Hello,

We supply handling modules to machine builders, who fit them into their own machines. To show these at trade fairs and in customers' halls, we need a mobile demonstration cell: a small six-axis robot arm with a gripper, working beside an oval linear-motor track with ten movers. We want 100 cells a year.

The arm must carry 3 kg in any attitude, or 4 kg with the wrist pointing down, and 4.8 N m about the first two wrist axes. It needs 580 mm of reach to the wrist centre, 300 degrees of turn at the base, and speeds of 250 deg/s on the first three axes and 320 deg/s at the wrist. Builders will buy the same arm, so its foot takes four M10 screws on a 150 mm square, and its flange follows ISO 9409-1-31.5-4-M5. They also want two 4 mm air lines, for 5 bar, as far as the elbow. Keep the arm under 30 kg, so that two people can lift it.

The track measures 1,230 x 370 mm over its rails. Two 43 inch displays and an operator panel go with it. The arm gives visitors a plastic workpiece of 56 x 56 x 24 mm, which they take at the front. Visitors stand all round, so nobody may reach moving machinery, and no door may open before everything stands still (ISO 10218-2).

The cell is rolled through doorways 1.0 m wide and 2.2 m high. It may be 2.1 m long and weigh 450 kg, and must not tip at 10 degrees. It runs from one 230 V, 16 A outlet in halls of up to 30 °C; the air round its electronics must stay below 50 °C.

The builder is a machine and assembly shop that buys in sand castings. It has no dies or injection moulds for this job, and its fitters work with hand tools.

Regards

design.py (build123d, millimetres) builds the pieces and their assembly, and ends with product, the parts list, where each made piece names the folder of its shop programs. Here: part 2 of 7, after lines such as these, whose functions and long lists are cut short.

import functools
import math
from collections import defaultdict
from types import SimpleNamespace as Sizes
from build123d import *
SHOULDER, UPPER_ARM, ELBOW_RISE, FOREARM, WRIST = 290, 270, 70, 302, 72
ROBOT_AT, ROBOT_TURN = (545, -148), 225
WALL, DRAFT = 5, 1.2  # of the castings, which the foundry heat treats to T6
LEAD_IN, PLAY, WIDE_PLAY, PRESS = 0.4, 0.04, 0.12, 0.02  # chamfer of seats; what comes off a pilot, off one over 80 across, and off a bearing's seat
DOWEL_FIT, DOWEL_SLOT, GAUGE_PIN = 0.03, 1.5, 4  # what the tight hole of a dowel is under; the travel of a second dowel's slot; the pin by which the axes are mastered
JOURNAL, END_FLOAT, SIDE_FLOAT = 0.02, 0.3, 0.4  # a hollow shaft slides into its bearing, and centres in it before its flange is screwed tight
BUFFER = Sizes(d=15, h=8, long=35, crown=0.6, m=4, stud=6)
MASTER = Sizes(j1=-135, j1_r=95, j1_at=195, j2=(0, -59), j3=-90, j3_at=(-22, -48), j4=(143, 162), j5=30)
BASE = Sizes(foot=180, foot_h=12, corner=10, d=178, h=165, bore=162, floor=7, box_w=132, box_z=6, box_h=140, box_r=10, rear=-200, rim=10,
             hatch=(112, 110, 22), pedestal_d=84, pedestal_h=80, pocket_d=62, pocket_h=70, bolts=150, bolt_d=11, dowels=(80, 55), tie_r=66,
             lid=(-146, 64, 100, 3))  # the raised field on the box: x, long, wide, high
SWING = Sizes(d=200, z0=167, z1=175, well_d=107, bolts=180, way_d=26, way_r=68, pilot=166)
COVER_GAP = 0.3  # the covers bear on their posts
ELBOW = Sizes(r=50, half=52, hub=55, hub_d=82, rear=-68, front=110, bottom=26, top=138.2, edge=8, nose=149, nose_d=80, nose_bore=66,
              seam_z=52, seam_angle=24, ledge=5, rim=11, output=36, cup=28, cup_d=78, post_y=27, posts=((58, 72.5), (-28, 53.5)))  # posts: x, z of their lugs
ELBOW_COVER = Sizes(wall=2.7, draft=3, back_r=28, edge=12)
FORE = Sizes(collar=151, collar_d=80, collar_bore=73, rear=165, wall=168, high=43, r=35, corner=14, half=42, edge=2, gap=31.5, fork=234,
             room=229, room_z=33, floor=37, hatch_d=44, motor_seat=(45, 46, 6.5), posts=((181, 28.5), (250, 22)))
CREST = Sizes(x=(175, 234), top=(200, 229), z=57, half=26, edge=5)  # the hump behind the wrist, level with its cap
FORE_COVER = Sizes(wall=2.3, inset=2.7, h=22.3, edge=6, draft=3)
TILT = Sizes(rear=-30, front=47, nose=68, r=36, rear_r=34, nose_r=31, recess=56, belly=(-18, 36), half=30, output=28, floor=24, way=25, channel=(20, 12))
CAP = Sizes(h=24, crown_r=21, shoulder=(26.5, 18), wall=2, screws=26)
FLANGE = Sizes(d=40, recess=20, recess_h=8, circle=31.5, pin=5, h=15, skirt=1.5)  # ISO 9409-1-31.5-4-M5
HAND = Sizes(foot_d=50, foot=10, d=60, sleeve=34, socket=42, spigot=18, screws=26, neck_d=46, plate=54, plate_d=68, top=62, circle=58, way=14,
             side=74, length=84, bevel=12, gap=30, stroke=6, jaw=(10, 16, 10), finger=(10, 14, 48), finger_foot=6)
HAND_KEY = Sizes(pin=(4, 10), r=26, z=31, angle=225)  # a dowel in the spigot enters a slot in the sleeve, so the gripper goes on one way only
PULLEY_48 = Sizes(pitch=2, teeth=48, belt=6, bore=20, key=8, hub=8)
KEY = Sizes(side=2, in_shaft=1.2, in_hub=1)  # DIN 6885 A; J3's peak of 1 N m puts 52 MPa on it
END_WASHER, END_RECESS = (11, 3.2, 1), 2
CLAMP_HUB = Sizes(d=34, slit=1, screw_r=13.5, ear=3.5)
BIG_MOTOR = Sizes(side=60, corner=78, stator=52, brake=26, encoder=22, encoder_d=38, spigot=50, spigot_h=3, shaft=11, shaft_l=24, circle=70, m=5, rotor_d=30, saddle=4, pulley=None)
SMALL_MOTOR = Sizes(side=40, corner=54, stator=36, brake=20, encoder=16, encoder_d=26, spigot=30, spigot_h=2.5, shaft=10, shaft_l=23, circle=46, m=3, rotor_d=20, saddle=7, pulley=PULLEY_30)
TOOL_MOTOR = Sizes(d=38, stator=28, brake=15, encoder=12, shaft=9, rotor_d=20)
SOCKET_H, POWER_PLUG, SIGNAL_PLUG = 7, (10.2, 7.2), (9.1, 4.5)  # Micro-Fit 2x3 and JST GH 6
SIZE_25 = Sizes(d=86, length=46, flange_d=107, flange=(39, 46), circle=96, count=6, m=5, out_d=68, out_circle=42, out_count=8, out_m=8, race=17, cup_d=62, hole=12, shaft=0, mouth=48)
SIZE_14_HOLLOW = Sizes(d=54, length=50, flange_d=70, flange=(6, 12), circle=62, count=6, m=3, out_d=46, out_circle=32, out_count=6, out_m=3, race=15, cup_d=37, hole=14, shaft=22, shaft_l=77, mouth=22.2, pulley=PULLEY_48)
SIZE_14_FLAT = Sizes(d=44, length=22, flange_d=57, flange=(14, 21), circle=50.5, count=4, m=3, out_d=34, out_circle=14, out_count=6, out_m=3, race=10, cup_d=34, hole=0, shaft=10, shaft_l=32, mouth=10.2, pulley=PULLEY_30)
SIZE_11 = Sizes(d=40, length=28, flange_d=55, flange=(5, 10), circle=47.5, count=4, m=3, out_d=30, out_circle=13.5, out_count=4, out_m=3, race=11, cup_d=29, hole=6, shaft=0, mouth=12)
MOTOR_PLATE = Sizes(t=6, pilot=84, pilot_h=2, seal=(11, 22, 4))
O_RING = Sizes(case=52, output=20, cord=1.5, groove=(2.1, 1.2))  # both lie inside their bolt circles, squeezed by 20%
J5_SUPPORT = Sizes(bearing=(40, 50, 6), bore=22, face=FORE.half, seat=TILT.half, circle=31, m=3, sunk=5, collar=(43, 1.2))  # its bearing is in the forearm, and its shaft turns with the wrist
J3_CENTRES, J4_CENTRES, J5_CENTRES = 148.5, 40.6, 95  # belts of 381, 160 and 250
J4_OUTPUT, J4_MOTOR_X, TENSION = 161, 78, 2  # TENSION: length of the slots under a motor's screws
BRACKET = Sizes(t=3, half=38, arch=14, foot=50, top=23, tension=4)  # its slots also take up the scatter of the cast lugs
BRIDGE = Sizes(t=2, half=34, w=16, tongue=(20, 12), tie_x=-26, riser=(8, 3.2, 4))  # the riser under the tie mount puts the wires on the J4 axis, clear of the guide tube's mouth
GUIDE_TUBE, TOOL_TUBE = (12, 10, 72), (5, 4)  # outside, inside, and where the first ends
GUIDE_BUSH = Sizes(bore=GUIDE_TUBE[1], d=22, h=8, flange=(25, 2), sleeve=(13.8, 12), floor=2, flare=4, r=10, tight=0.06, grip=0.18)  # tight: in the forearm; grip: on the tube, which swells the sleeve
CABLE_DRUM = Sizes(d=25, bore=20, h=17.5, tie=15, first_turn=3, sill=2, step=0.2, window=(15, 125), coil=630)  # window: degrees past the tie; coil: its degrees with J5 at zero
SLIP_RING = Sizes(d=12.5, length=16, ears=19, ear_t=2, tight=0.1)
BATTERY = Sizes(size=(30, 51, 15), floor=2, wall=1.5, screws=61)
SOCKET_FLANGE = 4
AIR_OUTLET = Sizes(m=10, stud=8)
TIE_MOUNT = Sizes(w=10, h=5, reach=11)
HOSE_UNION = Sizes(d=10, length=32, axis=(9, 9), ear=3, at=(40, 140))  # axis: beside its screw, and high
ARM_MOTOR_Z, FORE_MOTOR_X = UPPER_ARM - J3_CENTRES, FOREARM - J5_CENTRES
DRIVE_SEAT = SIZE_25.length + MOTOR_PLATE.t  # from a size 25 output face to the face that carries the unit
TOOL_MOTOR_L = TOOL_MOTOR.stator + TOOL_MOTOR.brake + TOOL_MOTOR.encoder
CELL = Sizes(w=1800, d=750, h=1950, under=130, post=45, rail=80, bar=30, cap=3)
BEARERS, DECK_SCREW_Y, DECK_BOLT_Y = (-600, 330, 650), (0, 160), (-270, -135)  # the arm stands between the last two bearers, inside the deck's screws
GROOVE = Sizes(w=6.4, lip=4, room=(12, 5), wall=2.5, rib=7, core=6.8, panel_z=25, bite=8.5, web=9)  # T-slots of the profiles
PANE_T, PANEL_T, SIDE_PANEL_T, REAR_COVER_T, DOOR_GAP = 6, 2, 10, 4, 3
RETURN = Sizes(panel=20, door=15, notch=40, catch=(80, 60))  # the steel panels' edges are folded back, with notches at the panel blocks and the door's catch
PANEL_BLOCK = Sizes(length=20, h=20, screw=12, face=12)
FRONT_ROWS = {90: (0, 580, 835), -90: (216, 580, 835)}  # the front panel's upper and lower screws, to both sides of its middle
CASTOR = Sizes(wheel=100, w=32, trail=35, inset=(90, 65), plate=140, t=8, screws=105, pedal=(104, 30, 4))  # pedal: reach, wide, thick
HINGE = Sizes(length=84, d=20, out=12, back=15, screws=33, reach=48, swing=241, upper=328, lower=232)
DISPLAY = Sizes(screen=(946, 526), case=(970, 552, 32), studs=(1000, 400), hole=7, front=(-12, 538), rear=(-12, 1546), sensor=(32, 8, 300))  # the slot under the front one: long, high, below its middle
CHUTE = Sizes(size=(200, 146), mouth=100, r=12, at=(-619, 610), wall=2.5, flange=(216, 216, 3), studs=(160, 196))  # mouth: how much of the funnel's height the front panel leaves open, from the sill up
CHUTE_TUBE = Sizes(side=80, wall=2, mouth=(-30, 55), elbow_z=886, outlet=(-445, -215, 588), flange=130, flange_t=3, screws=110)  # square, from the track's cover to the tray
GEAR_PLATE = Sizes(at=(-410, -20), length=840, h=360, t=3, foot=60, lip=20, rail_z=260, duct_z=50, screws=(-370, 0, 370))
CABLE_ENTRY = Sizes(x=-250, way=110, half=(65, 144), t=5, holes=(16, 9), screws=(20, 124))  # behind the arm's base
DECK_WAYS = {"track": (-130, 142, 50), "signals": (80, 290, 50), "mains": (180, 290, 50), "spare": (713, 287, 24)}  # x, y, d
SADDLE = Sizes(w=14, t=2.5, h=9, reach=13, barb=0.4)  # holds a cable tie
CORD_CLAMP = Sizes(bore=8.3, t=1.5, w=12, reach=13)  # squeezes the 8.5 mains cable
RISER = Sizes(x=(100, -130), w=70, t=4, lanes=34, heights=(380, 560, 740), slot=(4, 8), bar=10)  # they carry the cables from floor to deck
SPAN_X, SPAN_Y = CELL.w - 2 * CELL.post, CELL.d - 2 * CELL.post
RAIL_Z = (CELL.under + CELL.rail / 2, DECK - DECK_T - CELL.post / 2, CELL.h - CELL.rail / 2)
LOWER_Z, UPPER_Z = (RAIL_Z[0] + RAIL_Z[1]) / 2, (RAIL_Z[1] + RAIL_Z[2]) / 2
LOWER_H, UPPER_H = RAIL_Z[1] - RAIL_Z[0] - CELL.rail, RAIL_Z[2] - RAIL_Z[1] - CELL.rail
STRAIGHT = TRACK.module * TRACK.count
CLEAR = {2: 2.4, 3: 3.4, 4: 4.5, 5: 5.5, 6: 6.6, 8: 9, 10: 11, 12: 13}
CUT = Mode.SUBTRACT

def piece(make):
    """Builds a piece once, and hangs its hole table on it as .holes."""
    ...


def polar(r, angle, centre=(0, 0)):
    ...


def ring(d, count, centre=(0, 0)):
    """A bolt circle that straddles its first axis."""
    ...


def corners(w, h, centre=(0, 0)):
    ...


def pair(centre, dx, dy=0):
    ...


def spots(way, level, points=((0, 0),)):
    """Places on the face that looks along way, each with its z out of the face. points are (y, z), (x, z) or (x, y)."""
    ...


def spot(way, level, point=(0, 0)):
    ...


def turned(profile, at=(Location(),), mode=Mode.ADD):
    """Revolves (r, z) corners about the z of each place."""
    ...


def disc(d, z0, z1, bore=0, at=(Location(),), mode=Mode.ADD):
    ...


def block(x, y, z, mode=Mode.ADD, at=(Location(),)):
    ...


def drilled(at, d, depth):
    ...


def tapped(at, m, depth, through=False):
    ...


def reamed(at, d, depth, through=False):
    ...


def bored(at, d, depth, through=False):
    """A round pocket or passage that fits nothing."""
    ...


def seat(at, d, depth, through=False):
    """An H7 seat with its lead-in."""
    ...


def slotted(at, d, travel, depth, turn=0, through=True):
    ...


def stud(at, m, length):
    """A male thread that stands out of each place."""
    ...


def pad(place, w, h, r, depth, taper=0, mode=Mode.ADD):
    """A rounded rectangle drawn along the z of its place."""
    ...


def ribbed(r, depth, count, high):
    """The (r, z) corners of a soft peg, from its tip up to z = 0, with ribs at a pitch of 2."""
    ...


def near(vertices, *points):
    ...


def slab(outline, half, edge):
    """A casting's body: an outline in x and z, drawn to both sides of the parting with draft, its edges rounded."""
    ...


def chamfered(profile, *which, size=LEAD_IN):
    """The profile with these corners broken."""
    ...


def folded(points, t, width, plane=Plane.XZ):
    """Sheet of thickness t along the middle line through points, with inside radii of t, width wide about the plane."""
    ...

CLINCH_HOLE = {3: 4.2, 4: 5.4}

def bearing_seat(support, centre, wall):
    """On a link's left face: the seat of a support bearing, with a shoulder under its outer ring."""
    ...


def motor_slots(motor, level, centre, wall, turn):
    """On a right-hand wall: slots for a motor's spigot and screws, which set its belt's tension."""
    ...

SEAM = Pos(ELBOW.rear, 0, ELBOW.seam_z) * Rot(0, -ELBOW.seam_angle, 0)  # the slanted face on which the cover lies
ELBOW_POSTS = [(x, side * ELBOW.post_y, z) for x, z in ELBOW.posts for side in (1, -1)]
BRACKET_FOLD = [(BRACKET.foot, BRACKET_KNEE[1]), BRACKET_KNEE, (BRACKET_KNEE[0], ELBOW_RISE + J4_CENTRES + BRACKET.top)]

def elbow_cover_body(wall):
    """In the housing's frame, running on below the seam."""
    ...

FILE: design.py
@piece
def make_elbow_cover():
    """Its rim is z = 0."""
    with BuildPart() as cover:
        add(SEAM.inverse() * elbow_cover_body(0))
        add(SEAM.inverse() * elbow_cover_body(ELBOW_COVER.wall), mode=CUT)
        block(800, 200, (-300, COVER_GAP), CUT)
        drilled([SEAM.inverse() * Pos(x, y, ELBOW.top) for x, y, z in ELBOW_POSTS], CLEAR[4], ELBOW_COVER.wall)
    return cover.part


@piece
def make_motor_bracket():
    """Carries the J4 motor over the wires"""
    (x, z), t, centre = ELBOW.posts[0], BRACKET.t, (0, ELBOW_RISE + J4_CENTRES)
    face = J4_MOTOR_X + t
    with BuildPart() as bracket:
        folded(BRACKET_FOLD, t, 2 * BRACKET.half - 6)
        pad(spot("+X", 0, (0, z)), 2 * BRACKET.arch, 2 * BRACKET.arch + 4, 6, 100, mode=CUT)
        disc(CLEAR[4], 0, t, at=spots("+Z", z, [(x, ELBOW.post_y), (x, -ELBOW.post_y)]), mode=CUT)
        slotted(spots("+X", face, [centre]), SMALL_MOTOR.spigot + 0.4, BRACKET.tension, t, 90)
        slotted(spots("+X", face, ring(SMALL_MOTOR.circle, 4, centre)), CLEAR[3], BRACKET.tension, t, 90)
    return bracket.part


BRIDGE_TIE = Pos(BRIDGE.tie_x + TIE_MOUNT.reach, 0, ELBOW.posts[1][1] + BRIDGE.t + BRIDGE.riser[2]) * Rot(0, 0, 180)


@piece
def make_cable_bridge():
    """Holds the wires at the back of the elbow, so that 185 of them lie free along the J4 axis"""
    x = ELBOW.posts[1][0]
    with BuildPart() as bridge:
        with BuildSketch() as outline:
            with Locations((x, 0)):
                Rectangle(BRIDGE.w, 2 * BRIDGE.half)
                Rectangle(*BRIDGE.tongue, align=(Align.MIN, Align.CENTER))
            fillet(outline.vertices(), 3)
            with Locations((x, ELBOW.post_y), (x, -ELBOW.post_y)):
                Circle(CLEAR[4] / 2, mode=CUT)
        extrude(amount=BRIDGE.t)
        tapped(spots("+Z", BRIDGE.t, [(BRIDGE_TIE.position.X, 0)]), 3, BRIDGE.t, True)
    return bridge.part


# ---------------------------------------------------------------- Forearm and wrist
FORE_POSTS = [(x, side * z) for x, z in FORE.posts for side in (1, -1)]
FORE_TIE = spot("+Y", FORE.half, (FORE.fork + 6, -6)) * Rot(0, 0, 16)


def forearm_outline(inset):
    r, rear = FORE.r - inset, FORE.rear + inset
    slope = math.degrees(math.atan2(FORE.high - FORE.r, FOREARM - FORE.rear))
    x, z = polar(r, 90 - slope, (FOREARM, 0))
    high = z + (x - rear) * math.tan(math.radians(slope))
    with BuildSketch() as outline:
        with BuildLine():
            ThreePointArc((x, -z), (FOREARM + r, 0), (x, z))
            Polyline((x, z), (rear, high), (rear, -high), (x, -z))
        make_face()
        fillet(outline.vertices().group_by(Axis.X)[0], FORE.corner - inset)
    return outline.sketch


def crest_outline(inset):
    (rear, front), foot = CREST.x, FORE.room_z - 12
    brow = [(x - k * inset, CREST.z - inset) for x, k in zip(CREST.top, (-0.3, 1))]
    with BuildSketch() as outline:
        Polygon((rear + inset, foot), (front - 1 - inset, foot), *reversed(brow), (rear + inset, FORE.high - 2 - inset / 2), align=None)
        fillet(outline.vertices(), 8 - inset)
    return outline.sketch


@functools.cache
def forearm_skin():
    with BuildPart() as skin:
        add(slab(forearm_outline(0), FORE.half, FORE.edge))
        add(slab(crest_outline(0), CREST.half, CREST.edge))
        disc(FORE.collar_d, -FORE.corner - 16, 0, at=spots("-X", FORE.collar))
    return skin.part


@functools.cache
def forearm_room():
    """The J5 motor's room, open to the left"""
    with BuildPart() as room:
        with BuildSketch(Plane.XZ.offset(FORE.floor - 1)) as outline:
            with Locations(((FORE.wall + 1 + FORE.room) / 2, 0)):
                RectangleRounded(FORE.room - FORE.wall - 1, 2 * FORE.room_z, 4)
        extrude(amount=FORE.floor + FORE.half - 11, dir=(0, 1, 0))
        with BuildSketch(Plane.XZ.offset(-FORE.half)) as mouth:
            x, z = FORE.posts[0]
            half = [(x - 7, 5 - z), (x + 7, 5 - z), (x + 7, -FORE.room_z), (FORE.room, -FORE.room_z)]
            Polygon(*half, *((u, -v) for u, v in reversed(half)), align=None)
            fillet(mouth.vertices(), 4)
        extrude(amount=10)
        add(slab(crest_outline(WALL), CREST.half - WALL, 2))
    return room.part


@functools.cache
def fork_gap():
    with BuildPart() as gap:
        pad(Pos(FORE.fork + 65, 0, -FORE.high - 15), 130, 2 * FORE.gap, 5, 2 * FORE.high + 30)
    return gap.part


@piece
def make_forearm():
    wrist, cheek = (FOREARM, 0), FORE.half - FORE.gap
    with BuildPart() as forearm:
        add(forearm_skin())
        add([forearm_room(), fork_gap()], mode=CUT)
        bored(spots("-X", FORE.collar), FORE.collar_bore, J4_OUTPUT - 2 - FORE.collar)
        seat(spots("-X", J4_OUTPUT - 2), SIZE_14_HOLLOW.out_d, 2)
        bored(spots("-X", J4_OUTPUT), GUIDE_BUSH.flange[0] + 2, GUIDE_BUSH.flange[1])
        seat(spots("-X", J4_OUTPUT + GUIDE_BUSH.flange[1]), GUIDE_BUSH.d, GUIDE_BUSH.h - GUIDE_BUSH.flange[1], True)
        drilled(spots("-X", J4_OUTPUT, ring(SIZE_14_HOLLOW.out_circle, 6)), CLEAR[3], FORE.wall + 1 - J4_OUTPUT)
        disc(FORE.hatch_d, FORE.room - FORE.fork, 0, at=spots("+X", FORE.fork), mode=CUT)  # lets a driver reach those screws
        pad(spot("+Y", -FORE.floor, (FORE_MOTOR_X - 1, 0)), *FORE.motor_seat, 1, mode=CUT)
        bearing_seat(J5_SUPPORT, wrist, cheek - J5_SUPPORT.bearing[2] - 1)
        tapped([FORE_TIE], 3, 6)
        reamed(spots("-Y", -FORE.collar_d / 2, [(MASTER.j4[1], 0)]), GAUGE_PIN, 5)
        reamed(spots("+Y", FORE.half, [(FOREARM + MASTER.j5, 0)]), GAUGE_PIN, cheek, True)
        seat(spots("-Y", -FORE.half, [wrist]), SIZE_14_FLAT.d, cheek, True)
        tapped(spots("-Y", -FORE.half, ring(SIZE_14_FLAT.circle, 4, wrist)), 3, cheek, True)
        motor_slots(SMALL_MOTOR, -FORE.half, (FORE_MOTOR_X, 0), FORE.half - FORE.floor, 0)
        tapped(spots("+Y", FORE.half, FORE_POSTS), 3, cheek, True)
        tapped(spots("-Y", -FORE.half, FORE_POSTS), 3, cheek, True)
    return forearm.part


@functools.cache
def forearm_cover_body(wall):
    with BuildPart() as body:
        extrude(forearm_outline(FORE_COVER.inset + wall), FORE_COVER.h - wall, taper=FORE_COVER.draft)
        fillet(body.edges().group_by(Axis.Z)[-1], FORE_COVER.edge - wall)
    return body.part


@piece
def make_forearm_cover():
    with BuildPart() as cover:
        add(forearm_cover_body(0))
        add(forearm_cover_body(FORE_COVER.wall), mode=CUT)
        split(bisect_by=Plane.XY.offset(COVER_GAP))
        drilled(spots("+Z", FORE_COVER.h, FORE_POSTS), CLEAR[3], FORE_COVER.wall)
    return cover.part


CAP_SCREWS = pair((0, 0), 2 * CAP.screws)


@functools.cache
def wrist_blank():
    """The wrist body as turned. Its z is the J6 axis and its y the J5 axis; its tapered nose shrouds the J6 reducer up to the flange."""
    bore, recess, belly = SIZE_11.d / 2, TILT.recess / 2, [(TILT.r, z) for z in TILT.belly]
    with BuildPart() as blank:
        with BuildSketch(Plane.XZ) as half:
            Polygon(*chamfered([(bore, TILT.rear), (TILT.rear_r, TILT.rear), *belly, (TILT.nose_r, TILT.nose), (recess, TILT.nose),
                                (recess, TILT.front), (bore, TILT.front)], 0, 4, 5, 7), align=None)
            fillet(near(half.vertices(), *belly), 40)
        revolve(axis=Axis.Z)
    return blank.part


@piece
def make_wrist_body():
    with BuildPart() as body:
        add(wrist_blank())
        block(100, 2 * TILT.half, 200, Mode.INTERSECT)
        seat(spots("-Y", -TILT.half), SIZE_14_FLAT.out_d, TILT.half - TILT.output)
        drilled(spots("-Y", -TILT.output, ring(SIZE_14_FLAT.out_circle, SIZE_14_FLAT.out_count)), CLEAR[3], TILT.output - TILT.floor)
        bored(spots("+Y", TILT.half), TILT.way, TILT.half + TILT.floor)
        tapped(spots("+Y", TILT.half, ring(J5_SUPPORT.circle, 4)), J5_SUPPORT.m, 8)
        reamed(spots("+Y", TILT.half, [(0, MASTER.j5)]), GAUGE_PIN, 5)
        tapped(spots("+Z", TILT.front, ring(SIZE_11.circle, 4)), 3, 8)
        tapped(spots("-Z", TILT.rear, CAP_SCREWS), 3, 8)
        bored(spots("-Z", TILT.rear, [(0, TILT.channel[0])]), TILT.channel[1], -TILT.rear - 9)  # wire way past the motor
    return body.part


J5_JOURNAL_L = J5_SUPPORT.face - 1 + END_FLOAT - J5_SUPPORT.seat
J5_SHAFT_L = J5_JOURNAL_L + J5_SUPPORT.collar[1]
J5_SHAFT_SCREWS = spots("+Z", J5_SHAFT_L - J5_SUPPORT.sunk, ring(J5_SUPPORT.circle, 4))


@piece
def make_j5_hollow_shaft():
    """Stands on the wrist's left flat, which is z = 0. Its collar, over the inner ring only, keeps the 61708 in its seat; the wires in its bore turn with it"""
    journal, bore, collar = (J5_SUPPORT.bearing[0] - JOURNAL) / 2, J5_SUPPORT.bore / 2, J5_SUPPORT.collar[0] / 2
    with BuildPart() as shaft:
        turned(chamfered([(bore, 0), (journal, 0), (journal, J5_JOURNAL_L), (collar, J5_JOURNAL_L), (collar, J5_SHAFT_L), (bore, J5_SHAFT_L)], 0, 1, 4, 5))
        bored(spots("+Z", J5_SHAFT_L, ring(J5_SUPPORT.circle, 4)), 6, J5_SUPPORT.sunk)
        drilled(J5_SHAFT_SCREWS, CLEAR[J5_SUPPORT.m], J5_SHAFT_L - J5_SUPPORT.sunk)
    return shaft.part


@piece
def make_cable_drum():
    """Lines the J5 hollow shaft, whose end is z = 0. The wires coil round it like a clock spring, are tied to it at +x, and go in by its window"""
    r, bore, liner, sill = CABLE_DRUM.d / 2, CABLE_DRUM.bore / 2, (J5_SUPPORT.bore - WIDE_PLAY) / 2, CABLE_DRUM.sill
    with BuildPart() as drum:
        with BuildSketch(Plane.XZ) as half:
            Polygon((bore, -J5_SHAFT_L), (liner, -J5_SHAFT_L), (liner, 0), (r - CABLE_DRUM.step, 0), (r - CABLE_DRUM.step, sill), (bore, sill), align=None)
            fillet(near(half.vertices(), (bore, -J5_SHAFT_L)), 0.8)
            fillet(near(half.vertices(), (bore, sill)), 1.5)
        revolve(axis=Axis.Z)
        with BuildSketch() as wall:
            Circle(r)
            Circle(bore + CABLE_DRUM.step, mode=CUT)
            Polygon((0, 0), *(polar(3 * r, -a) for a in reversed(CABLE_DRUM.window)), align=None, mode=CUT)
            fillet(wall.edges().filter_by(GeomType.LINE).vertices(), 1)
        extrude(amount=CABLE_DRUM.h)
        pad(spot("+X", 0, (0, CABLE_DRUM.tie - 3.5)), 3.5, 2, 0.5, r + 1, mode=CUT)
    return drum.part


@piece
def make_wrist_cap():
    """A low cone over the J6 plugs and the slip ring, with the wrist's two flats; its rim is z = 0."""
    h, t, r, (shoulder, high) = CAP.h, CAP.wall, TILT.rear_r, CAP.shoulder
    with BuildPart() as room:
        turned([(0, 0), (r - t, 0), (shoulder - t, high - 1), (CAP.crown_r - 1, h - t), (0, h - t)])
        block(2 * r, 2 * (TILT.half - t), (0, h), Mode.INTERSECT)
        for x, y in CAP_SCREWS:
            pad(Pos(x * 1.25, y), CAP.screws / 2 + 10, 10, 4.5, h, mode=CUT)
    with BuildPart() as cap:
        with BuildSketch(Plane.XZ) as half:
            Polygon((0, 0), (r, 0), CAP.shoulder, (CAP.crown_r, h), (0, h), align=None)
            fillet(near(half.vertices(), CAP.shoulder), 12)
        revolve(axis=Axis.Z)
        block(3 * r, 2 * TILT.half, (0, h), Mode.INTERSECT)
        add(room.part, mode=CUT)
        for x, y in CAP_SCREWS:
            pad(Pos(x * 1.25, y, 4), CAP.screws / 2 + 6.4, 6.4, 3, h, mode=CUT)
        disc(CLEAR[3], 0, 4, at=spots("+Z", 0, CAP_SCREWS), mode=CUT)
    return cap.part


@piece
def make_guide_tube():
    """Keeps the wires off the fast hollow shaft of J4; its bore runs flush into those of its bushes"""
    with BuildPart() as tube:
        disc(GUIDE_TUBE[0], 0, J4_OUTPUT - GUIDE_BUSH.floor - GUIDE_TUBE[2], GUIDE_TUBE[1])
    return tube.part


@piece
def make_guide_bush():
    """A bell mouth over each end of the guide tube. The forearm traps the front one's flange against the reducer"""
    bush, (flange_d, flange_t), (sleeve_d, sleeve) = GUIDE_BUSH, GUIDE_BUSH.flange, GUIDE_BUSH.sleeve
    r, body, socket = bush.bore / 2, (bush.d + bush.tight) / 2, (GUIDE_TUBE[0] - bush.grip) / 2
    throat, lip = (r, bush.h - bush.flare), (r + bush.flare, bush.h)
    with BuildPart() as part:
        with BuildSketch(Plane.XZ) as half:
            Polygon(*chamfered([(socket, -sleeve), (sleeve_d / 2, -sleeve), (sleeve_d / 2, 0), (flange_d / 2, 0), (flange_d / 2, flange_t), (body, flange_t), (body, bush.h),
                                lip, throat, (r, -bush.floor), (socket, -bush.floor)], 0, 6, size=0.3), align=None)
            fillet(near(half.vertices(), throat), bush.r)
            fillet(near(half.vertices(), lip), 2.5)
        revolve(axis=Axis.Z)
    return part.part


@piece
def make_tool_tube():
    """Leads the gripper's wires through J6 and turns the slip ring"""
    with BuildPart() as tube:
        disc(TOOL_TUBE[0], 0, SIZE_11.length + TOOL_MOTOR_L + FLANGE.h - FLANGE.recess_h, TOOL_TUBE[1])
    return tube.part


FLANGE_PIN = [(FLANGE.circle / 2, 0)]
FLANGE_PROFILE = chamfered([(SIZE_11.out_d / 2, -FLANGE.h - FLANGE.skirt), (FLANGE.d / 2, -FLANGE.h - FLANGE.skirt), (FLANGE.d / 2, 0), (FLANGE.recess / 2, 0),
                            (FLANGE.recess / 2, -FLANGE.recess_h), (0, -FLANGE.recess_h), (0, -FLANGE.h), (SIZE_11.out_d / 2, -FLANGE.h)], 0, 1, 2, 3)


@piece
def make_tool_flange():
    """ISO 9409-1-31.5-4-M5; its face is z = 0."""
    with BuildPart() as flange:
        turned(FLANGE_PROFILE)
        reamed(spots("+Z", -FLANGE.recess_h), TOOL_TUBE[0] + 0.03, FLANGE.h - FLANGE.recess_h, True)
        drilled(spots("+Z", -FLANGE.recess_h, ring(SIZE_11.out_circle, 4)), CLEAR[3], FLANGE.h - FLANGE.recess_h)
        tapped(spots("+Z", 0, ring(FLANGE.circle, 4)), 5, 8)
        reamed(spots("+Z", 0, FLANGE_PIN), FLANGE.pin, 6)
    return flange.part


# ---------------------------------------------------------------- Hand: z runs out of the tool flange
HAND_SCREWS = [Rot(0, 0, a) * spot("+X", 0, (0, HAND.screws)) for a in (0, 90, 180, 270)]
HAND_DOWEL = Rot(0, 0, HAND_KEY.angle) * spot("+X", 0, (0, HAND_KEY.z))
JAW_Z = HAND.top + HAND.length


@piece
def make_hand_adapter():
    pilot = (FLANGE.recess - PLAY) / 2
    with BuildPart() as adapter:
        turned(chamfered([(HAND.way / 2, -4), (pilot, -4), (pilot, 0), (HAND.foot_d / 2, 0), (HAND.foot_d / 2, HAND.foot - 2), (HAND.d / 2, HAND.foot + 4),
                          (HAND.d / 2, HAND.sleeve), (HAND.socket / 2, HAND.sleeve), (HAND.socket / 2, HAND.foot), (HAND.way / 2, HAND.foot)], 1, 3, 6, 7))
        drilled(spots("-Z", 0, ring(FLANGE.circle, 4)), CLEAR[5], HAND.foot)
        reamed(spots("-Z", 0, FLANGE_PIN), FLANGE.pin - DOWEL_FIT, 5)
        slotted([Pos(*polar(HAND_KEY.r - 3, HAND_KEY.angle), HAND.sleeve)], HAND_KEY.pin[0] + PLAY, 6, 2 * (HAND.sleeve - HAND_KEY.z), HAND_KEY.angle, False)
        drilled([place * Pos(0, 0, HAND.d / 2) for place in HAND_SCREWS], CLEAR[5], (HAND.d - HAND.socket) / 2 + 1)
    return adapter.part


@piece
def make_gripper_plate():
    spigot, bore = (HAND.socket - PLAY) / 2, HAND.socket / 2 - 9
    with BuildPart() as plate:
        turned(chamfered([(bore, HAND.spigot), (spigot, HAND.spigot), (spigot, HAND.sleeve), (HAND.neck_d / 2 + 1, HAND.sleeve), (HAND.neck_d / 2 + 1, HAND.plate),
                          (HAND.plate_d / 2, HAND.plate), (HAND.plate_d / 2, HAND.top), (bore, HAND.top)], 0, 1, 5, 7))
        drilled(spots("+Z", HAND.top, ring(HAND.circle, 4)), CLEAR[4], HAND.top - HAND.plate)
        tapped([place * Pos(0, 0, spigot) for place in HAND_SCREWS], 5, spigot - bore + 1, True)
        reamed([HAND_DOWEL * Pos(0, 0, spigot)], HAND_KEY.pin[0] - DOWEL_FIT, spigot - bore + 1, True)
    return plate.part


@piece
def make_gripper_body():
    w, across, h = HAND.jaw
    with BuildPart() as body:
        block(HAND.side, HAND.side, (HAND.top, JAW_Z))
        chamfer(body.edges().group_by(Axis.Z)[0].sort_by(Axis.Y)[-1], HAND.bevel / 2)
        fillet(body.edges().filter_by(Axis.Z), 1.5)
        disc(HAND.socket - 18 - PLAY, HAND.top - 2, HAND.top)
        pad(spot("+Y", HAND.side / 2, (0, HAND.top + 24)), 30, 16, 2, -0.6, mode=CUT)  # window over its lamps
        tapped(spots("+Y", HAND.side / 2, pair((0, HAND.top + 42), 36)), 6, 8)  # for mounting it by its side
        tapped(spots("-Z", HAND.top, ring(HAND.circle, 4)), 4, 10)
        way = (HAND.gap / 2 - HAND.stroke - 5, HAND.gap / 2 + w + 5)
        block(across + 0.1, way, (JAW_Z - h, JAW_Z), CUT, [Location(), Rot(0, 0, 180)])
        block(across + 8.1, way, (JAW_Z - h - 0.05, JAW_Z - h / 2 + 0.05), CUT, [Location(), Rot(0, 0, 180)])
    return body.part


FINGER_SCREWS = [(side * 12, HAND.gap / 2 + HAND.finger[0] / 2) for side in (1, -1)]


@piece
def make_gripper_jaw():
    w, across, h = HAND.jaw
    with BuildPart() as jaw:
        way = (HAND.gap / 2 - 5, HAND.gap / 2 + w + 5)
        block(across, way, (JAW_Z - h, JAW_Z + 1))
        block(across + 8, way, (JAW_Z - h, JAW_Z - h / 2))
        block(32, (HAND.gap / 2, HAND.gap / 2 + w), (JAW_Z + 0.5, JAW_Z + 5))
        tapped(spots("+Z", JAW_Z + 5, FINGER_SCREWS), 3, 4.5, True)
    return jaw.part


def finger_outline():
    (t, w, length), foot = HAND.finger, HAND.finger_foot
    with BuildSketch() as outline:
        Polygon((-16, 0), (16, 0), (16, foot), (w / 2 - 1, foot), (w / 2 - 2, length - 5), (2 - w / 2, length - 5), (1 - w / 2, foot), (-16, foot), align=None)
        fillet([v for v in outline.vertices() if abs(v.X) < w], 3.2)
    return outline.sketch


@piece
def make_finger():
    """Lies flat: y runs from the jaw to the tip."""
    with BuildPart() as finger:
        extrude(finger_outline(), HAND.finger[0])
        drilled(spots("-Y", 0, [(x, HAND.finger[0] / 2) for x, y in FINGER_SCREWS]), CLEAR[3], HAND.finger_foot)
    return finger.part


# ---------------------------------------------------------------- Bought parts of the arm
def plug_socket(place, plug):
    block(plug[0] + 2, plug[1] + 2, (0, SOCKET_H), at=[place])
    block(*plug, (0.8, SOCKET_H), CUT, [place])


def tie_bridge(place, h=TIE_MOUNT.h - 1):
    """A saddle for a cable tie; the wires run along its x."""
    block(8, 8, (-1, h), at=[place])
    block(4, 8, (h - 3.5, h - 1.5), CUT, [place])


def motor_block(motor, z0, z1):
    with BuildSketch(Plane.XY.offset(z0)) as section:
        Rectangle(motor.side, motor.side)
        Circle(motor.corner / 2, mode=Mode.INTERSECT)
    extrude(section.sketch, z1 - z0)


def motor_sockets(motor):
    """Power and signal, at two corners behind the brake."""
    return [Rot(0, 0, a) * spot("-Z", -motor.stator - motor.brake, (0, motor.encoder_d / 2 + 6)) for a in (45, -45)]


@piece
def make_stator(motor):
    """The flange face is z = 0."""
    with BuildPart() as stator:
        motor_block(motor, -motor.stator, 0)
        disc(motor.spigot - PLAY, 0, motor.spigot_h)
        disc(motor.rotor_d + 1, 5 - motor.stator, -9, mode=CUT)
        disc(motor.shaft + 0.1, -motor.stator, motor.spigot_h, mode=CUT)
        tapped(spots("+Z", 0, ring(motor.circle, 4)), motor.m, 2 * motor.m + 2)
    return stator.part


def pulley_l(pulley):
    return pulley.hub + pulley.belt + 3


def key_seat(pulley):
    """The floor of the shaft's keyway, from the pulley's outer face."""
    return spot("+X", pulley.bore / 2 - KEY.in_shaft, (0, END_FLOAT + pulley.key / 2 - pulley_l(pulley))) * Rot(0, 0, 90)


def pulley_seat(face, pulley):
    """Turns a shaft's end down for a pulley whose outer face is there. It ends short of the washer, which so bears on the pulley."""
    end = face * Pos(0, 0, 0 if pulley.hub else -END_RECESS - END_FLOAT)
    disc(pulley.bore + 6, -pulley_l(pulley), 0, pulley.bore, [face], CUT)
    slotted([face * key_seat(pulley) * Pos(0, 0, KEY.side)], KEY.side, pulley.key - KEY.side, KEY.side, through=False)
    if not pulley.hub:
        disc(pulley.bore + 6, 0, 2 * END_RECESS, at=[end], mode=CUT)
        tapped([end], 3, 8)


@piece
def make_key(length):
    with BuildPart() as key:
        with BuildSketch():
            SlotOverall(length, KEY.side)
        extrude(amount=KEY.side)
    return key.part


@piece
def make_rotor(motor):
    with BuildPart() as rotor:
        disc(motor.shaft, -motor.stator - motor.brake - 8, motor.shaft_l)
        disc(motor.rotor_d, 5.2 - motor.stator, -9.2)
        disc(motor.rotor_d + 8, -motor.stator - 9, -motor.stator - 6)  # brake disc
        disc(motor.encoder_d - 8, -motor.stator - motor.brake - 9, -motor.stator - motor.brake - 8)  # code disc
        if motor.pulley:
            pulley_seat(spot("+Z", motor.shaft_l), motor.pulley)
        else:
            block((motor.shaft / 2 - 0.5, motor.shaft), motor.shaft, (motor.shaft_l - 13, motor.shaft_l), CUT)
            tapped(spots("+Z", motor.shaft_l), 4, 10)
    return rotor.part


@piece
def make_brake(motor):
    with BuildPart() as brake:
        motor_block(motor, -motor.stator - motor.brake, -motor.stator)
        disc(motor.shaft + 1, -motor.stator - motor.brake, -motor.stator, mode=CUT)
        disc(motor.rotor_d + 9, -motor.stator - 9.2, -motor.stator - 5.8, mode=CUT)
        plug_socket(motor_sockets(motor)[0], POWER_PLUG)
    return brake.part


@piece
def make_encoder(motor):
    front = -motor.stator - motor.brake
    with BuildPart() as encoder:
        disc(motor.encoder_d, front - motor.encoder, front)
        block(6, (3, 8), (0, SOCKET_H), at=motor_sockets(motor)[1:])
        disc(motor.encoder_d - 6, front - 12, front, mode=CUT)
        plug_socket(motor_sockets(motor)[1], SIGNAL_PLUG)
        tie_bridge(spot("-Y", -motor.encoder_d / 2, (0, front - motor.encoder + 5)) * Rot(0, 0, 90), motor.saddle)
    return encoder.part


def race(unit, play):
    """The vee of the crossed-roller bearing."""
    r, mid = unit.out_d / 2 + play, -(unit.race + 3) / 2
    return [(r, mid + 2), (r + 2, mid), (r, mid - 2)]


def cam_span(unit):
    """Where the wave generator, and the teeth round it, lie."""
    return 2.5 - unit.length, 2.5 - unit.length + min(unit.cup_d / 4.5, unit.length - unit.race - 6)


def o_ring_groove(bore, face):
    width, depth = O_RING.groove
    disc(bore + O_RING.cord + width, -depth, 0, bore + O_RING.cord - width, [face], CUT)


@piece
def make_circular_spline(unit):
    """With the case and the outer ring of the output bearing."""
    low, high = cam_span(unit)
    r, teeth = (unit.d - PLAY) / 2, unit.cup_d / 2 + 0.1
    with BuildPart() as case:
        turned([(r, -3), (unit.out_d / 2 + 0.05, -3), *race(unit, 0.05), (unit.out_d / 2 + 0.05, -unit.race - 0.5), (teeth + 1.5, -unit.race - 0.5), (teeth + 1.5, high),
                (teeth, high), (teeth, low - 0.5), (unit.mouth / 2, low - 0.5), (unit.mouth / 2, -unit.length), (r, -unit.length)])
        disc(unit.flange_d, -unit.flange[1], -unit.flange[0], unit.d - 1)
        drilled(spots("+Z", -unit.flange[0], ring(unit.circle, unit.count)), CLEAR[unit.m], unit.flange[1] - unit.flange[0])
        if unit is SIZE_25:
            o_ring_groove(O_RING.case, spot("-Z", -unit.length))
    return case.part


@piece
def make_flexspline(unit):
    """With the output flange, which is the inner ring of the output bearing."""
    low, cup = cam_span(unit)[0], unit.cup_d / 2
    with BuildPart() as flexspline:
        turned([(unit.hole / 2, 0), ((unit.out_d - PLAY) / 2, 0), *race(unit, -PLAY / 2), ((unit.out_d - PLAY) / 2, -unit.race), (unit.hole / 2, -unit.race)])
        disc(2 * cup - 0.1, low, -unit.race, 2 * cup - 1.6)
        tapped(spots("+Z", 0, ring(unit.out_circle, unit.out_count)), unit.out_m, min(2 * unit.out_m + 1, unit.race - 3, 11))
        if unit is SIZE_25:
            o_ring_groove(O_RING.output, Location())
    return flexspline.part

@piece
def make_wave_generator(unit):
    low, high = cam_span(unit)
    with BuildPart() as generator:
        disc(unit.cup_d - 1.8, low + 0.5, high)
        disc(unit.cup_d - 6, high - 1, high, unit.cup_d - 14, mode=CUT)  # the cage of its thin ball bearing
        if unit.shaft:
            disc(unit.shaft, -unit.shaft_l, low + 0.5)
            pulley_seat(spot("-Z", -unit.shaft_l), unit.pulley)
        if unit is SIZE_25:
            end = BIG_MOTOR.shaft_l - DRIVE_SEAT - MOTOR_PLATE.pilot_h
            disc(22, high, end + 4)
            with BuildSketch(Plane.XY.offset(end)):
                Circle(BIG_MOTOR.shaft / 2 + 0.01)
                with Locations((BIG_MOTOR.shaft - 0.49, 0)):
                    Rectangle(BIG_MOTOR.shaft, BIG_MOTOR.shaft, mode=CUT)
            extrude(amount=-20, mode=CUT)
            drilled(spots("+Z", end + 4), CLEAR[4], 4)
        elif unit.hole:
            disc(unit.hole, -100, 0, mode=CUT)
    return generator.part


TOOL_MOTOR_END = -SIZE_11.length - TOOL_MOTOR_L  # in the frame of its reducer
TOOL_SOCKETS = [spot("-Z", TOOL_MOTOR_END, (side * 12.5, 0)) * Rot(0, 0, 90) for side in (1, -1)]
SLIP_RING_SCREWS = [(0, side * SLIP_RING.ears / 2) for side in (1, -1)]


@piece
def make_tool_stator():
    with BuildPart() as stator:
        disc(TOOL_MOTOR.d, -SIZE_11.length - TOOL_MOTOR.stator, -SIZE_11.length, TOOL_MOTOR.shaft + 0.1)
        disc(TOOL_MOTOR.rotor_d + 1, 4 - SIZE_11.length - TOOL_MOTOR.stator, -SIZE_11.length - 4, mode=CUT)
    return stator.part


@piece
def make_tool_rotor():
    with BuildPart() as rotor:
        disc(TOOL_MOTOR.shaft, TOOL_MOTOR_END + 5, cam_span(SIZE_11)[0] + 0.5, SIZE_11.hole)
        disc(TOOL_MOTOR.rotor_d, 4.2 - SIZE_11.length - TOOL_MOTOR.stator, -SIZE_11.length - 4.2, SIZE_11.hole)
    return rotor.part


@piece
def make_tool_brake():
    with BuildPart() as brake:
        disc(TOOL_MOTOR.d, TOOL_MOTOR_END + TOOL_MOTOR.encoder, -SIZE_11.length - TOOL_MOTOR.stator, TOOL_MOTOR.shaft + 1)
    return brake.part


@piece
def make_tool_encoder():
    with BuildPart() as encoder:
        disc(TOOL_MOTOR.d, TOOL_MOTOR_END, TOOL_MOTOR_END + TOOL_MOTOR.encoder, TOOL_MOTOR.shaft + 1)
        plug_socket(TOOL_SOCKETS[0], POWER_PLUG)
        plug_socket(TOOL_SOCKETS[1], SIGNAL_PLUG)
        tapped(spots("-Z", TOOL_MOTOR_END, SLIP_RING_SCREWS), 2, 5)
        block(TOOL_MOTOR.d, (TOOL_MOTOR.d / 2 - 4, TOOL_MOTOR.d / 2), (TOOL_MOTOR_END + 2, TOOL_MOTOR_END + 6), CUT)
        block(6, (TOOL_MOTOR.d / 2 - 2, TOOL_MOTOR.d / 2 - 0.5), (TOOL_MOTOR_END + 1, TOOL_MOTOR_END + 7))  # a sunk saddle for a cable tie
    return encoder.part


@piece
def make_slip_ring_case():
    with BuildPart() as case:
        disc(SLIP_RING.d, 0, SLIP_RING.length)
        pad(Location(), 8, SLIP_RING.ears + 6, 3, SLIP_RING.ear_t)
        disc(7.1, 0, 2, mode=CUT)
        disc(9.1, 1.9, 12.1, mode=CUT)
        drilled(spots("+Z", SLIP_RING.ear_t, SLIP_RING_SCREWS), CLEAR[2], SLIP_RING.ear_t)
    return case.part


@piece
def make_slip_ring_rotor():
    with BuildPart() as rotor:
        disc(7, -4, 2)
        disc(9, 2, 12)
        disc(TOOL_TUBE[0] - SLIP_RING.tight, -4, 0, mode=CUT)  # its nylon hub pushes onto the tube, and pulls off again
    return rotor.part


@piece
def make_ring(outside, inside, length):
    """Washers and standoffs."""
    with BuildPart() as part:
        disc(outside, 0, length, inside)
    return part.part


def raceway(support, play):
    """The balls are a vee on the outer ring, which runs in the inner ring's groove"""
    bore, outside, width = support.bearing
    r, deep = bore / 2 + (outside - bore) / 6 + play, (outside - bore) / 12
    return [(r, 0), (r, width / 2 - deep), (r - deep, width / 2), (r, width / 2 + deep), (r, width)]


@piece
def make_outer_ring(support):
    bore, outside, width = support.bearing
    with BuildPart() as outer:
        turned([*raceway(support, 0.02), (outside / 2, width), (outside / 2, 0)])
    return outer.part


@piece
def make_inner_ring(support):
    bore, outside, width = support.bearing
    with BuildPart() as inner:
        turned([*raceway(support, -0.02), (bore / 2, width), (bore / 2, 0)])
    return inner.part


@piece
def make_o_ring(bore):
    with BuildPart() as o_ring:
        Torus((bore + O_RING.cord) / 2, O_RING.cord / 2)
    return o_ring.part


@piece
def make_shaft_seal():
    """As it is before fitting: 0.25 over its bore, its lip 0.5 under its shaft."""
    r, seat_r, h = MOTOR_PLATE.seal[0] / 2, MOTOR_PLATE.seal[1] / 2 + 0.125, MOTOR_PLATE.seal[2]
    with BuildPart() as seal:
        turned([(r + 0.5, 0), (seat_r, 0), (seat_r, h), (seat_r - 1.5, h), (seat_r - 1.5, 1.2), (r + 1.5, 1.2), (r + 1.5, h), (r + 0.5, h), (r - 0.25, h - 1)])
    return seal.part


@piece
def make_wiper_ring():
    """Its thin slanted lip is bent down by 0.3."""
    r, tip = BASE.bore / 2 + 0.5, SWING.z0 - BASE.h + 0.3
    with BuildPart() as wiper:
        turned([(r, 0), (r + 3.5, 0), (r + 3.5, 0.8), (r + 1, 0.8), (r + 4, tip - 0.4), (r + 3.85, tip), (r, 0.9)])
    return wiper.part


def pulley_r(pulley):
    return pulley.pitch * (pulley.teeth / math.pi - 0.25) / 2


CLAMP_SCREW = spot("-Y", -CLAMP_HUB.ear, (-CLAMP_HUB.screw_r, (CLAMP_HUB.slit - PULLEY_48.hub) / 2))


@piece
def make_pulley(pulley):
    """Its outer face is z = 0."""
    r, length, hub, slit = pulley_r(pulley), pulley_l(pulley), pulley.hub, CLAMP_HUB.slit
    with BuildPart() as wheel:
        with BuildSketch(Plane.XY.offset(-length)):
            Circle(r)
            with PolarLocations(r, pulley.teeth):
                Circle(pulley.pitch * 0.3, mode=CUT)
        extrude(amount=length - hub)
        disc(2 * r + 4, -hub - 1, -hub)
        disc(2 * r + 4, -length, 1 - length)
        if hub:
            disc(CLAMP_HUB.d, -hub, 0)
            block((-CLAMP_HUB.d, 0), CLAMP_HUB.d, (-hub, slit - hub), CUT)
            block((-CLAMP_HUB.d, 0), slit, (-hub, 0), CUT)
            block((-CLAMP_HUB.d, 3 - CLAMP_HUB.screw_r), (-CLAMP_HUB.d, -CLAMP_HUB.ear), (-hub, 0), CUT)
            drilled([CLAMP_SCREW], CLEAR[3], CLAMP_HUB.ear)
            tapped([CLAMP_SCREW * Pos(0, 0, -CLAMP_HUB.ear - slit / 2)], 3, 12, True)
        else:
            bored(spots("+Z", 0), END_WASHER[0] + 1, END_RECESS)
        disc(pulley.bore + 0.02, -length, 0, mode=CUT)
        block((0, pulley.bore / 2 + KEY.in_hub), KEY.side, (-length, 0), CUT)
    return wheel.part


@piece
def make_belt(driver, driven, centres):
    """The driven pulley is at the origin, the driver along x."""
    with BuildPart() as belt:
        with BuildSketch():
            for out, mode in ((driver.pitch * 0.45, Mode.ADD), (0, CUT)):
                a, b = pulley_r(driven) + out, pulley_r(driver) + out
                angle = math.degrees(math.acos((a - b) / centres))
                with BuildLine():
                    ThreePointArc(polar(a, angle), (-a, 0), polar(a, -angle))
                    Line(polar(a, -angle), polar(b, -angle, (centres, 0)))
                    ThreePointArc(polar(b, -angle, (centres, 0)), (centres + b, 0), polar(b, angle, (centres, 0)))
                    Line(polar(b, angle, (centres, 0)), polar(a, angle))
                make_face(mode=mode)
        extrude(amount=driver.belt / 2, both=True)
    return belt.part


def hexagon(flats, z0, z1, mode=Mode.ADD):
    with BuildSketch(Plane.XY.offset(z0)) as section:
        RegularPolygon(flats / 2, 6, major_radius=False)
    extrude(section.sketch, z1 - z0, mode=mode)


CAP_HEAD = {2: (3.8, 1.5), 3: (5.5, 2.5), 4: (7, 3), 5: (8.5, 4), 6: (10, 5), 8: (13, 6), 10: (16, 8)}  # ISO 4762: across, key
BUTTON_HEAD = {3: (5.7, 2), 4: (7.6, 2.5), 5: (9.5, 3), 6: (10.5, 4), 8: (14, 5)}  # ISO 7380


@piece
def make_cap_screw(m, length):
    with BuildPart() as screw:
        turned(chamfered([(0, -length), (m / 2, -length), (m / 2, 0), (CAP_HEAD[m][0] / 2, 0), (CAP_HEAD[m][0] / 2, m), (0, m)], 1, 4, size=m / 10))
        hexagon(CAP_HEAD[m][1], m * 0.45, m, CUT)
    return screw.part


@piece
def make_button_screw(m, length):
    r, h = BUTTON_HEAD[m][0] / 2, 0.55 * m
    with BuildPart() as screw:
        turned(chamfered([(0, -length), (m / 2, -length), (m / 2, 0), (r, 0), (r, 0.15 * h), (0.9 * r, 0.4 * h), (0.45 * r, h), (0, h)], 1, size=m / 10))
        hexagon(BUTTON_HEAD[m][1], h * 0.35, h, CUT)
    return screw.part


@piece
def make_set_screw(m, length):
    with BuildPart() as screw:
        turned(chamfered([(0, -length), (m / 2, -length), (m / 2, 0), (0, 0)], 1, size=m / 8))
        hexagon(m / 2, -m / 2, 0, CUT)
    return screw.part


@piece
def make_dowel(d, length):
    with BuildPart() as dowel:
        turned(chamfered([(0, 0), (d / 2, 0), (d / 2, length), (0, length)], 1, 2, size=d / 10))
    return dowel.part


@piece
def make_flange_dowel():
    """Its head is relieved toward the pilot and away from it, so that it only clocks the hand."""
    d = FLANGE.pin
    with BuildPart() as pin:
        turned(chamfered([(0, 0), (d / 2, 0), (d / 2, 2 * d), (0, 2 * d)], 1, 2))
        with BuildSketch():
            Circle(d)
            RegularPolygon(d / 2 + 0.5, 4, mode=CUT)
            with Locations(pair((0, 0), d + 1)):
                Rectangle(2.4, d)
        extrude(amount=d, mode=CUT)
    return pin.part


@piece
def make_nut(m, flats, h):
    with BuildPart() as nut:
        hexagon(flats, 0, h)
        tapped(spots("+Z", h), m, h, True)
    return nut.part


@piece
def make_clinch_nut():
    with BuildPart() as nut:
        disc(7.9, 0, 2, 4)
        disc(CLINCH_HOLE[4], -0.9, 0, 4)
    return nut.part


@piece
def make_spacer(m, length, thread):
    with BuildPart() as spacer:
        hexagon(CAP_HEAD[m][0], 0, length)
        stud(spots("-Z", 0), m, thread)
        tapped(spots("+Z", length), m, min(2.5 * m, length - 4.5))
    return spacer.part


@piece
def make_tie_mount():
    with BuildPart() as mount:
        pad(Pos(TIE_MOUNT.reach / 2, 0), TIE_MOUNT.reach + 10, TIE_MOUNT.w, 2, 2)
        tie_bridge(Pos(TIE_MOUNT.reach, 0, 1))
        drilled(spots("+Z", 2), CLEAR[3], 2)
    return mount.part


@piece
def make_fender():
    with BuildPart() as fender:
        pad(Location(), 30, 24, 3, 6, 8)
        drilled(spots("+Z", 6), CLEAR[4], 6)
        bored(spots("+Z", 6), 9, 2.5)
    return fender.part


@piece
def make_buffer(h):
    with BuildPart() as buffer:
        turned(chamfered([(0, 0), (BUFFER.d / 2, 0), (BUFFER.d / 2, h - BUFFER.crown), (BUFFER.d / 5, h), (0, h)], 2, size=1))
        stud(spots("-Z", 0), BUFFER.m, BUFFER.stud)
    return buffer.part


@piece
def make_hatch_plug():
    with BuildPart() as plug:
        disc(FORE.hatch_d + 4, 0, 1)
        turned([(0, 0), (0, -2), (FORE.hatch_d / 2 - 3, -2), (FORE.hatch_d / 2 - 3, -4.5), *ribbed(FORE.hatch_d / 2 - 0.2, 4.5, 2, 1.2)])
    return plug.part


@piece
def make_power_socket():
    """Its flange lies on z = 0."""
    with BuildPart() as socket:
        pad(Location(), 40, 68, 4, SOCKET_FLANGE)
        pad(Pos(0, 0, -12), 28, 46, 3, 12)
        pad(Pos(0, 0, 4), 36, 52, 4, 18)
        pad(Pos(0, 0, 10), 31, 47, 2, 12, mode=CUT)
        drilled(spots("+Z", SOCKET_FLANGE, corners(32, 60)), CLEAR[3], SOCKET_FLANGE)
    return socket.part


@piece
def make_signal_socket():
    with BuildPart() as socket:
        pad(Location(), 26, 26, 3, SOCKET_FLANGE)
        disc(20, -10, 0)
        disc(22, 3, 20, 19)
        drilled(spots("+Z", SOCKET_FLANGE, corners(20, 20)), CLEAR[3], SOCKET_FLANGE)
    return socket.part


@piece
def make_air_union():
    with BuildPart() as union:
        hexagon(14, 0, 4)
        disc(10, 4, 10)
        stud(spots("-Z", 0), 12, 14)
        disc(4, -14, 10, mode=CUT)
    return union.part


@piece
def make_air_outlet():
    with BuildPart() as outlet:
        hexagon(12, 0, 4)
        disc(9, 4, 14)
        stud(spots("-Z", 0), AIR_OUTLET.m, AIR_OUTLET.stud)
        disc(4, -AIR_OUTLET.stud, 14, mode=CUT)
    return outlet.part


@piece
def make_hose_union():
    axis, half = [spot("+Y", 0, HOSE_UNION.axis)], HOSE_UNION.length / 2
    with BuildPart() as union:
        disc(HOSE_UNION.d, -half, half, at=axis)
        block((-3.5, HOSE_UNION.axis[0]), 8, (0, HOSE_UNION.ear))
        block(6, 8, (0, HOSE_UNION.axis[1]), at=[Pos(HOSE_UNION.axis[0], 0)])
        disc(4, -half, half, at=axis, mode=CUT)
        drilled(spots("+Z", HOSE_UNION.ear), CLEAR[3], HOSE_UNION.ear)
    return union.part


@piece
def make_battery():
    with BuildPart() as battery:
        pad(Location(), *BATTERY.size[:2], 4, BATTERY.size[2])
    return battery.part


@piece
def make_battery_holder():
    """A tray with two ears, and two clips that reach 0.6 over the pack."""
    w, length, top = BATTERY.size[0] + 0.4, BATTERY.size[1] + 0.4, BATTERY.floor + BATTERY.size[2]
    with BuildPart() as holder:
        pad(Location(), 12, BATTERY.screws + 7, 3, BATTERY.floor)
        block(w + 2 * BATTERY.wall, length + 2 * BATTERY.wall, (0, 6))
        block(w, length, (BATTERY.floor, 6), CUT)
        with BuildSketch(Plane.XZ):
            Polygon((w / 2, 0), (w / 2 + BATTERY.wall, 0), (w / 2 + BATTERY.wall, top + 2), (w / 2 + 0.3, top + 2), (w / 2 - 0.8, top), (w / 2, top), align=None)
            mirror(about=Plane.YZ)
        extrude(amount=8, both=True)
        drilled(spots("+Z", BATTERY.floor, [(0, side * BATTERY.screws / 2) for side in (1, -1)]), CLEAR[3], BATTERY.floor)
    return holder.part


# ---------------------------------------------------------------- Frame
@functools.cache
def profile(w, h, grooves, ribs=()):
    """An extruded section with closed faces, a screw port on four webs, T-slots at (x, y, way in degrees), and ribs likewise where threads go."""
    wall, depth = GROOVE.wall, GROOVE.lip + GROOVE.room[1]
    mouths = [Pos(x, y) * Rot(0, 0, way) for x, y, way in grooves]
    with BuildSketch() as section:
        RectangleRounded(w, h, 3)
        RectangleRounded(w - 2 * wall, h - 2 * wall, 1, mode=CUT)
        Circle(GROOVE.core / 2 + 3)
        Rectangle(w - 1, wall)
        Rectangle(wall, h - 1)
        Rectangle(w / 2 - 1, GROOVE.web, align=(Align.MIN, Align.CENTER))
        for x, y, way in ribs:
            with Locations(Pos(x, y) * Rot(0, 0, way)):
                Rectangle(GROOVE.rib, 8, align=(Align.MAX, Align.CENTER))
        with Locations(mouths):
            Rectangle(depth + 2, GROOVE.room[0] + 4, align=(Align.MAX, Align.CENTER))
            Rectangle(depth, GROOVE.w, align=(Align.MAX, Align.CENTER), mode=CUT)
            with Locations((-GROOVE.lip, 0)):
                Rectangle(GROOVE.room[1], GROOVE.room[0], align=(Align.MAX, Align.CENTER), mode=CUT)
        Circle(GROOVE.core / 2, mode=CUT)
    return section.sketch


POST_RIB, DOOR_RIB = HINGE.back - CELL.post / 2, -7
POST_SECTION = (CELL.post, CELL.post, ((CELL.post / 2, 0, 0), (0, CELL.post / 2, 90)), ((-CELL.post / 2, POST_RIB, 180), (POST_RIB, -CELL.post / 2, 270)))
RAIL_SECTION = (CELL.post, CELL.rail, ((0, CELL.rail / 2, 90), (0, -CELL.rail / 2, 270), (CELL.post / 2, 0, 0), (CELL.post / 2, GROOVE.panel_z, 0)))
ROOF_SECTION = (CELL.bar, CELL.bar, ((0, CELL.bar / 2, 90), (0, -CELL.bar / 2, 270)))
DOOR_SECTION = (CELL.bar, CELL.bar, ((CELL.bar / 2, 0, 0),), ((DOOR_RIB, CELL.bar / 2, 90), (DOOR_RIB, -CELL.bar / 2, 270)))
UPPER_HINGES, LOWER_HINGES = [UPPER_Z + side * HINGE.upper for side in (1, -1)], [LOWER_Z + side * HINGE.lower for side in (1, -1)]
CONNECTOR_SCREW = 20  # from a rail's end


def connector_screws(length, level):
    return spots("+X", level, [(0, side * (length / 2 - CONNECTOR_SCREW)) for side in (1, -1)])


def rail(section, length, slot=GROOVE.lip + GROOVE.room[1]):
    with BuildPart() as part:
        extrude(profile(*section), length / 2, both=True)
        floor = section[0] / 2 - slot
        tapped(connector_screws(length, floor), 4, floor - 2.2, True)
    return part.part


@piece
def make_long_rail():
    return rail(RAIL_SECTION, SPAN_X)


@piece
def make_short_rail():
    return rail(RAIL_SECTION, SPAN_Y)


@piece
def make_deck_bearer():
    with BuildPart() as bearer:
        add(rail(POST_SECTION, SPAN_Y))
        drilled(spots("-Y", -CELL.post / 2, [(0, -y) for y in DECK_BOLT_Y]), CLEAR[6], CELL.post)
    return bearer.part


@piece
def make_roof_bar():
    return rail(ROOF_SECTION, SPAN_Y, 0)


def post(way=None, hinges=()):
    with BuildPart() as part:
        extrude(Pos(0, 0, CELL.under) * profile(*POST_SECTION), CELL.h - CELL.cap - CELL.under)
        if hinges:
            tapped(spots(way, -CELL.post / 2, [(POST_RIB, z + side * HINGE.screws) for z in hinges for side in (1, -1)]), 5, GROOVE.rib, True)
    return part.part


@piece
def make_front_post():
    return post()


@piece
def make_right_post():
    return post("-X", UPPER_HINGES + LOWER_HINGES)


@piece
def make_left_post():
    return post("-Y", UPPER_HINGES)


CASTOR_SCREWS = [(CASTOR.screws, CELL.post / 2), (CELL.post / 2, CASTOR.screws)]


@piece
def make_castor_plate():
    """Its origin is the frame's corner."""
    with BuildPart() as plate:
        pad(Pos(CASTOR.plate / 2, CASTOR.plate / 2), CASTOR.plate - 2, CASTOR.plate - 2, 6, CASTOR.t)
        drilled(spots("+Z", CASTOR.t, CASTOR_SCREWS), CLEAR[6], CASTOR.t)
        tapped(spots("+Z", CASTOR.t, [CASTOR.inset]), 12, CASTOR.t, True)
    return plate.part


# ---------------------------------------------------------------- Deck, panels and doors
def sheet(w, h, t, holes=(), d=CLEAR[5]):
    pad(Location(), w, h, 2, t)
    if holes:
        disc(d, 0, t, at=spots("+Z", 0, holes), mode=CUT)


def returns(w, h, notches):
    """The stretches of a panel's four edges between its notches (x, y, way, width): the place of each on the edge, with x outward, and its length."""
    for way, out, length in ((90, h, w), (-90, h, w), (0, w, h), (180, w, h)):
        edge, end = Rot(0, 0, way) * Pos(out / 2, 0), length / 2 - 3 * PANEL_T
        gaps = [((edge.inverse() * Pos(x, y)).position.Y, wide) for x, y, to, wide in notches if to == way]
        marks = sorted([-end, end, *(at + side * wide / 2 for at, wide in gaps for side in (1, -1))])
        yield from ((edge * Pos(0, (a + b) / 2), b - a) for a, b in zip(marks[::2], marks[1::2]) if b - a > RETURN.notch)


def pan(w, h, depth, notches, holes=()):
    """A steel panel on z = 0, with its edges folded toward -z on a radius of its thickness."""
    t = PANEL_T
    block(w - 4 * t, h - 4 * t, (0, t))
    for place, length in returns(w, h, notches):
        folded([(-3 * t, t / 2), (-t / 2, t / 2), (-t / 2, t - depth)], t, length, Plane(place * Plane.XZ.location))
    if holes:
        disc(CLEAR[5], 0, t, at=spots("+Z", 0, holes), mode=CUT)


def wall_pan(h, blocks, others=()):
    return SPAN_X - 2, h - 2, RETURN.panel, [(*at, RETURN.notch) for at in (*blocks, *others)], [at[:2] for at in blocks]


def notched(w, h):
    """A level panel that lies in the rails' slots; its corners clear the posts."""
    with BuildSketch() as outline:
        Rectangle(w + 2 * GROOVE.bite, h - 3 * CONNECTOR_SCREW)
        Rectangle(w - 1, h + 2 * GROOVE.bite)
        fillet(outline.vertices(), 4)
    extrude(outline.sketch, PANE_T)


def edge_screws(w, h, count):
    """Where the panel blocks sit round an opening: (x, y, way to the frame in degrees)."""
    return [((w - 80) * (k / (count - 1) - 0.5), side * (h / 2 - PANEL_BLOCK.screw), side * 90) for k in range(count) for side in (1, -1)]


def on_deck(points):
    return [polar(math.hypot(x, y), ROBOT_TURN + math.degrees(math.atan2(y, x)), ROBOT_AT) for x, y in points]


FRONT_SCREWS = [*((x, way / 90 * (LOWER_H / 2 - PANEL_BLOCK.screw), way) for way, row in FRONT_ROWS.items() for x in sorted({*row, *(-x for x in row)})),
                *((side * (SPAN_X / 2 - PANEL_BLOCK.screw), 0, 90 - side * 90) for side in (1, -1))]
BACK_SCREWS = edge_screws(SPAN_X, LOWER_H, 3)
WALL_SCREWS, SIDE_SCREWS = edge_screws(SPAN_X, UPPER_H, 4), edge_screws(SPAN_Y, LOWER_H, 2)
FRONT_PAN, WALL_PAN = wall_pan(LOWER_H, FRONT_SCREWS), wall_pan(UPPER_H, WALL_SCREWS)
BACK_PAN = wall_pan(LOWER_H, BACK_SCREWS, [(-x, 0, way) for x in RISER.x for way in (90, -90)])
DECK_SCREWS, DECK_BOLTS = ([(x, y) for x in BEARERS for y in row] for row in (DECK_SCREW_Y, DECK_BOLT_Y))
PILLARS = [(k * STRAIGHT / 2, side * 80) for k in (-1, 0, 1) for side in (1, -1)]
FRONT_DISPLAY, REAR_DISPLAY, CHUTE_AT = (DISPLAY.front[0], DISPLAY.front[1] - LOWER_Z), (DISPLAY.rear[0], DISPLAY.rear[1] - UPPER_Z), (CHUTE.at[0], CHUTE.at[1] - LOWER_Z)
WALL_WAYS = {"left": (-760, 1835, 24), "right": (790, 1835, 24), **{name: (DECK_WAYS[name][0], 975, 50) for name in ("signals", "mains")}}  # x, z, d
EARTH = {"floor": (-560, 200), "deck": (-740, 220), "deck top": (-200, 300), "frame": (250, RAIL_Z[1]), "front panel": (-760, -240), "back panel": (600, -100),
         "rear wall": (-100, 975 - UPPER_Z)}  # where each has its earth wire
# Where the cabinet's cables are held: x, y and way on the floor; x, z and way behind the rear wall
FLOOR_TIES = {"mains": [(45, -75, 270), (230, -290, 0)], "video": [(20, -110, 240)], "network": [(130, -225, 340)], "safety": [(68, -100, 270), (220, -258, 0)],
              "stop": [(840, 220, 270), (840, 0, 270), (760, -230, 215)], "earth": [(-830, -170, 270)], "signals": [(80, 150, 90)], "display": [(48, 190, 90)], "track": [(15, 140, 125)]}
FLOOR_CLAMP = Pos(-740, 290)
WALL_TIES = {"wall": [(80, 1070, 90)], "wall_mains": [(180, 1060, 90)], "wall_left": [(-200, 1180, 180), (-500, 1200, 170), (-740, 1380, 100), (-760, 1640, 90)],
             "wall_right": [(380, 1140, 10), (540, 1400, 90), (540, 1562, 90), (540, 1730, 90)]}
ON_FLOOR = {name: [Pos(x, y) * Rot(0, 0, way) for x, y, way in row] for name, row in FLOOR_TIES.items()}
BEHIND_WALL = {name: [spot("-Z", 0, (x, z - UPPER_Z)) * Rot(0, 0, -way) for x, z, way in row] for name, row in WALL_TIES.items()}
SADDLE_HOLE, CLAMP_HOLE = Pos(-SADDLE.reach, 0), Pos(0, -CORD_CLAMP.reach)
WALL_STUDS = [tuple((at * SADDLE_HOLE).position)[:2] for row in BEHIND_WALL.values() for at in row]
CHUTE_STUDS = corners(*CHUTE.studs)
CHUTE_ELBOW = Vector(*CHUTE_TUBE.mouth, CHUTE_TUBE.elbow_z)
CHUTE_RUN = Vector(CHUTE_TUBE.outlet) - CHUTE_ELBOW  # its flat floor falls by 31 degrees: a workpiece slides from rest at any friction up to 0.6
CHUTE_TURN = Rot(0, 0, math.degrees(math.atan2(CHUTE_RUN.Y, CHUTE_RUN.X)))
CHUTE_SCREWS = [tuple((CHUTE_TURN * Pos(*p)).position)[:2] for p in corners(CHUTE_TUBE.screws, CHUTE_TUBE.screws)]
GEAR_FEET = [(15 - GEAR_PLATE.foot, y) for y in GEAR_PLATE.screws]
GEAR_FOLD = [(-x, z) for z, row in ((GEAR_PLATE.t / 2, (GEAR_PLATE.foot, GEAR_PLATE.t / 2)), (GEAR_PLATE.h - GEAR_PLATE.t / 2, (GEAR_PLATE.t / 2, GEAR_PLATE.lip))) for x in row]
GEAR_SCREWS = [(x, 0) for x in GEAR_PLATE.screws]
ENTRY_SCREWS = pair((CABLE_ENTRY.screws[0], 0), 0, CABLE_ENTRY.screws[1])


def moved(points, by):
    return [(x + by[0], y + by[1]) for x, y in points]


def chute_way(place, gap, r, t):
    pad(place * CHUTE_TURN, CHUTE_TUBE.side + 2 * gap, CHUTE_TUBE.side + 2 * gap, r, t, mode=CUT)
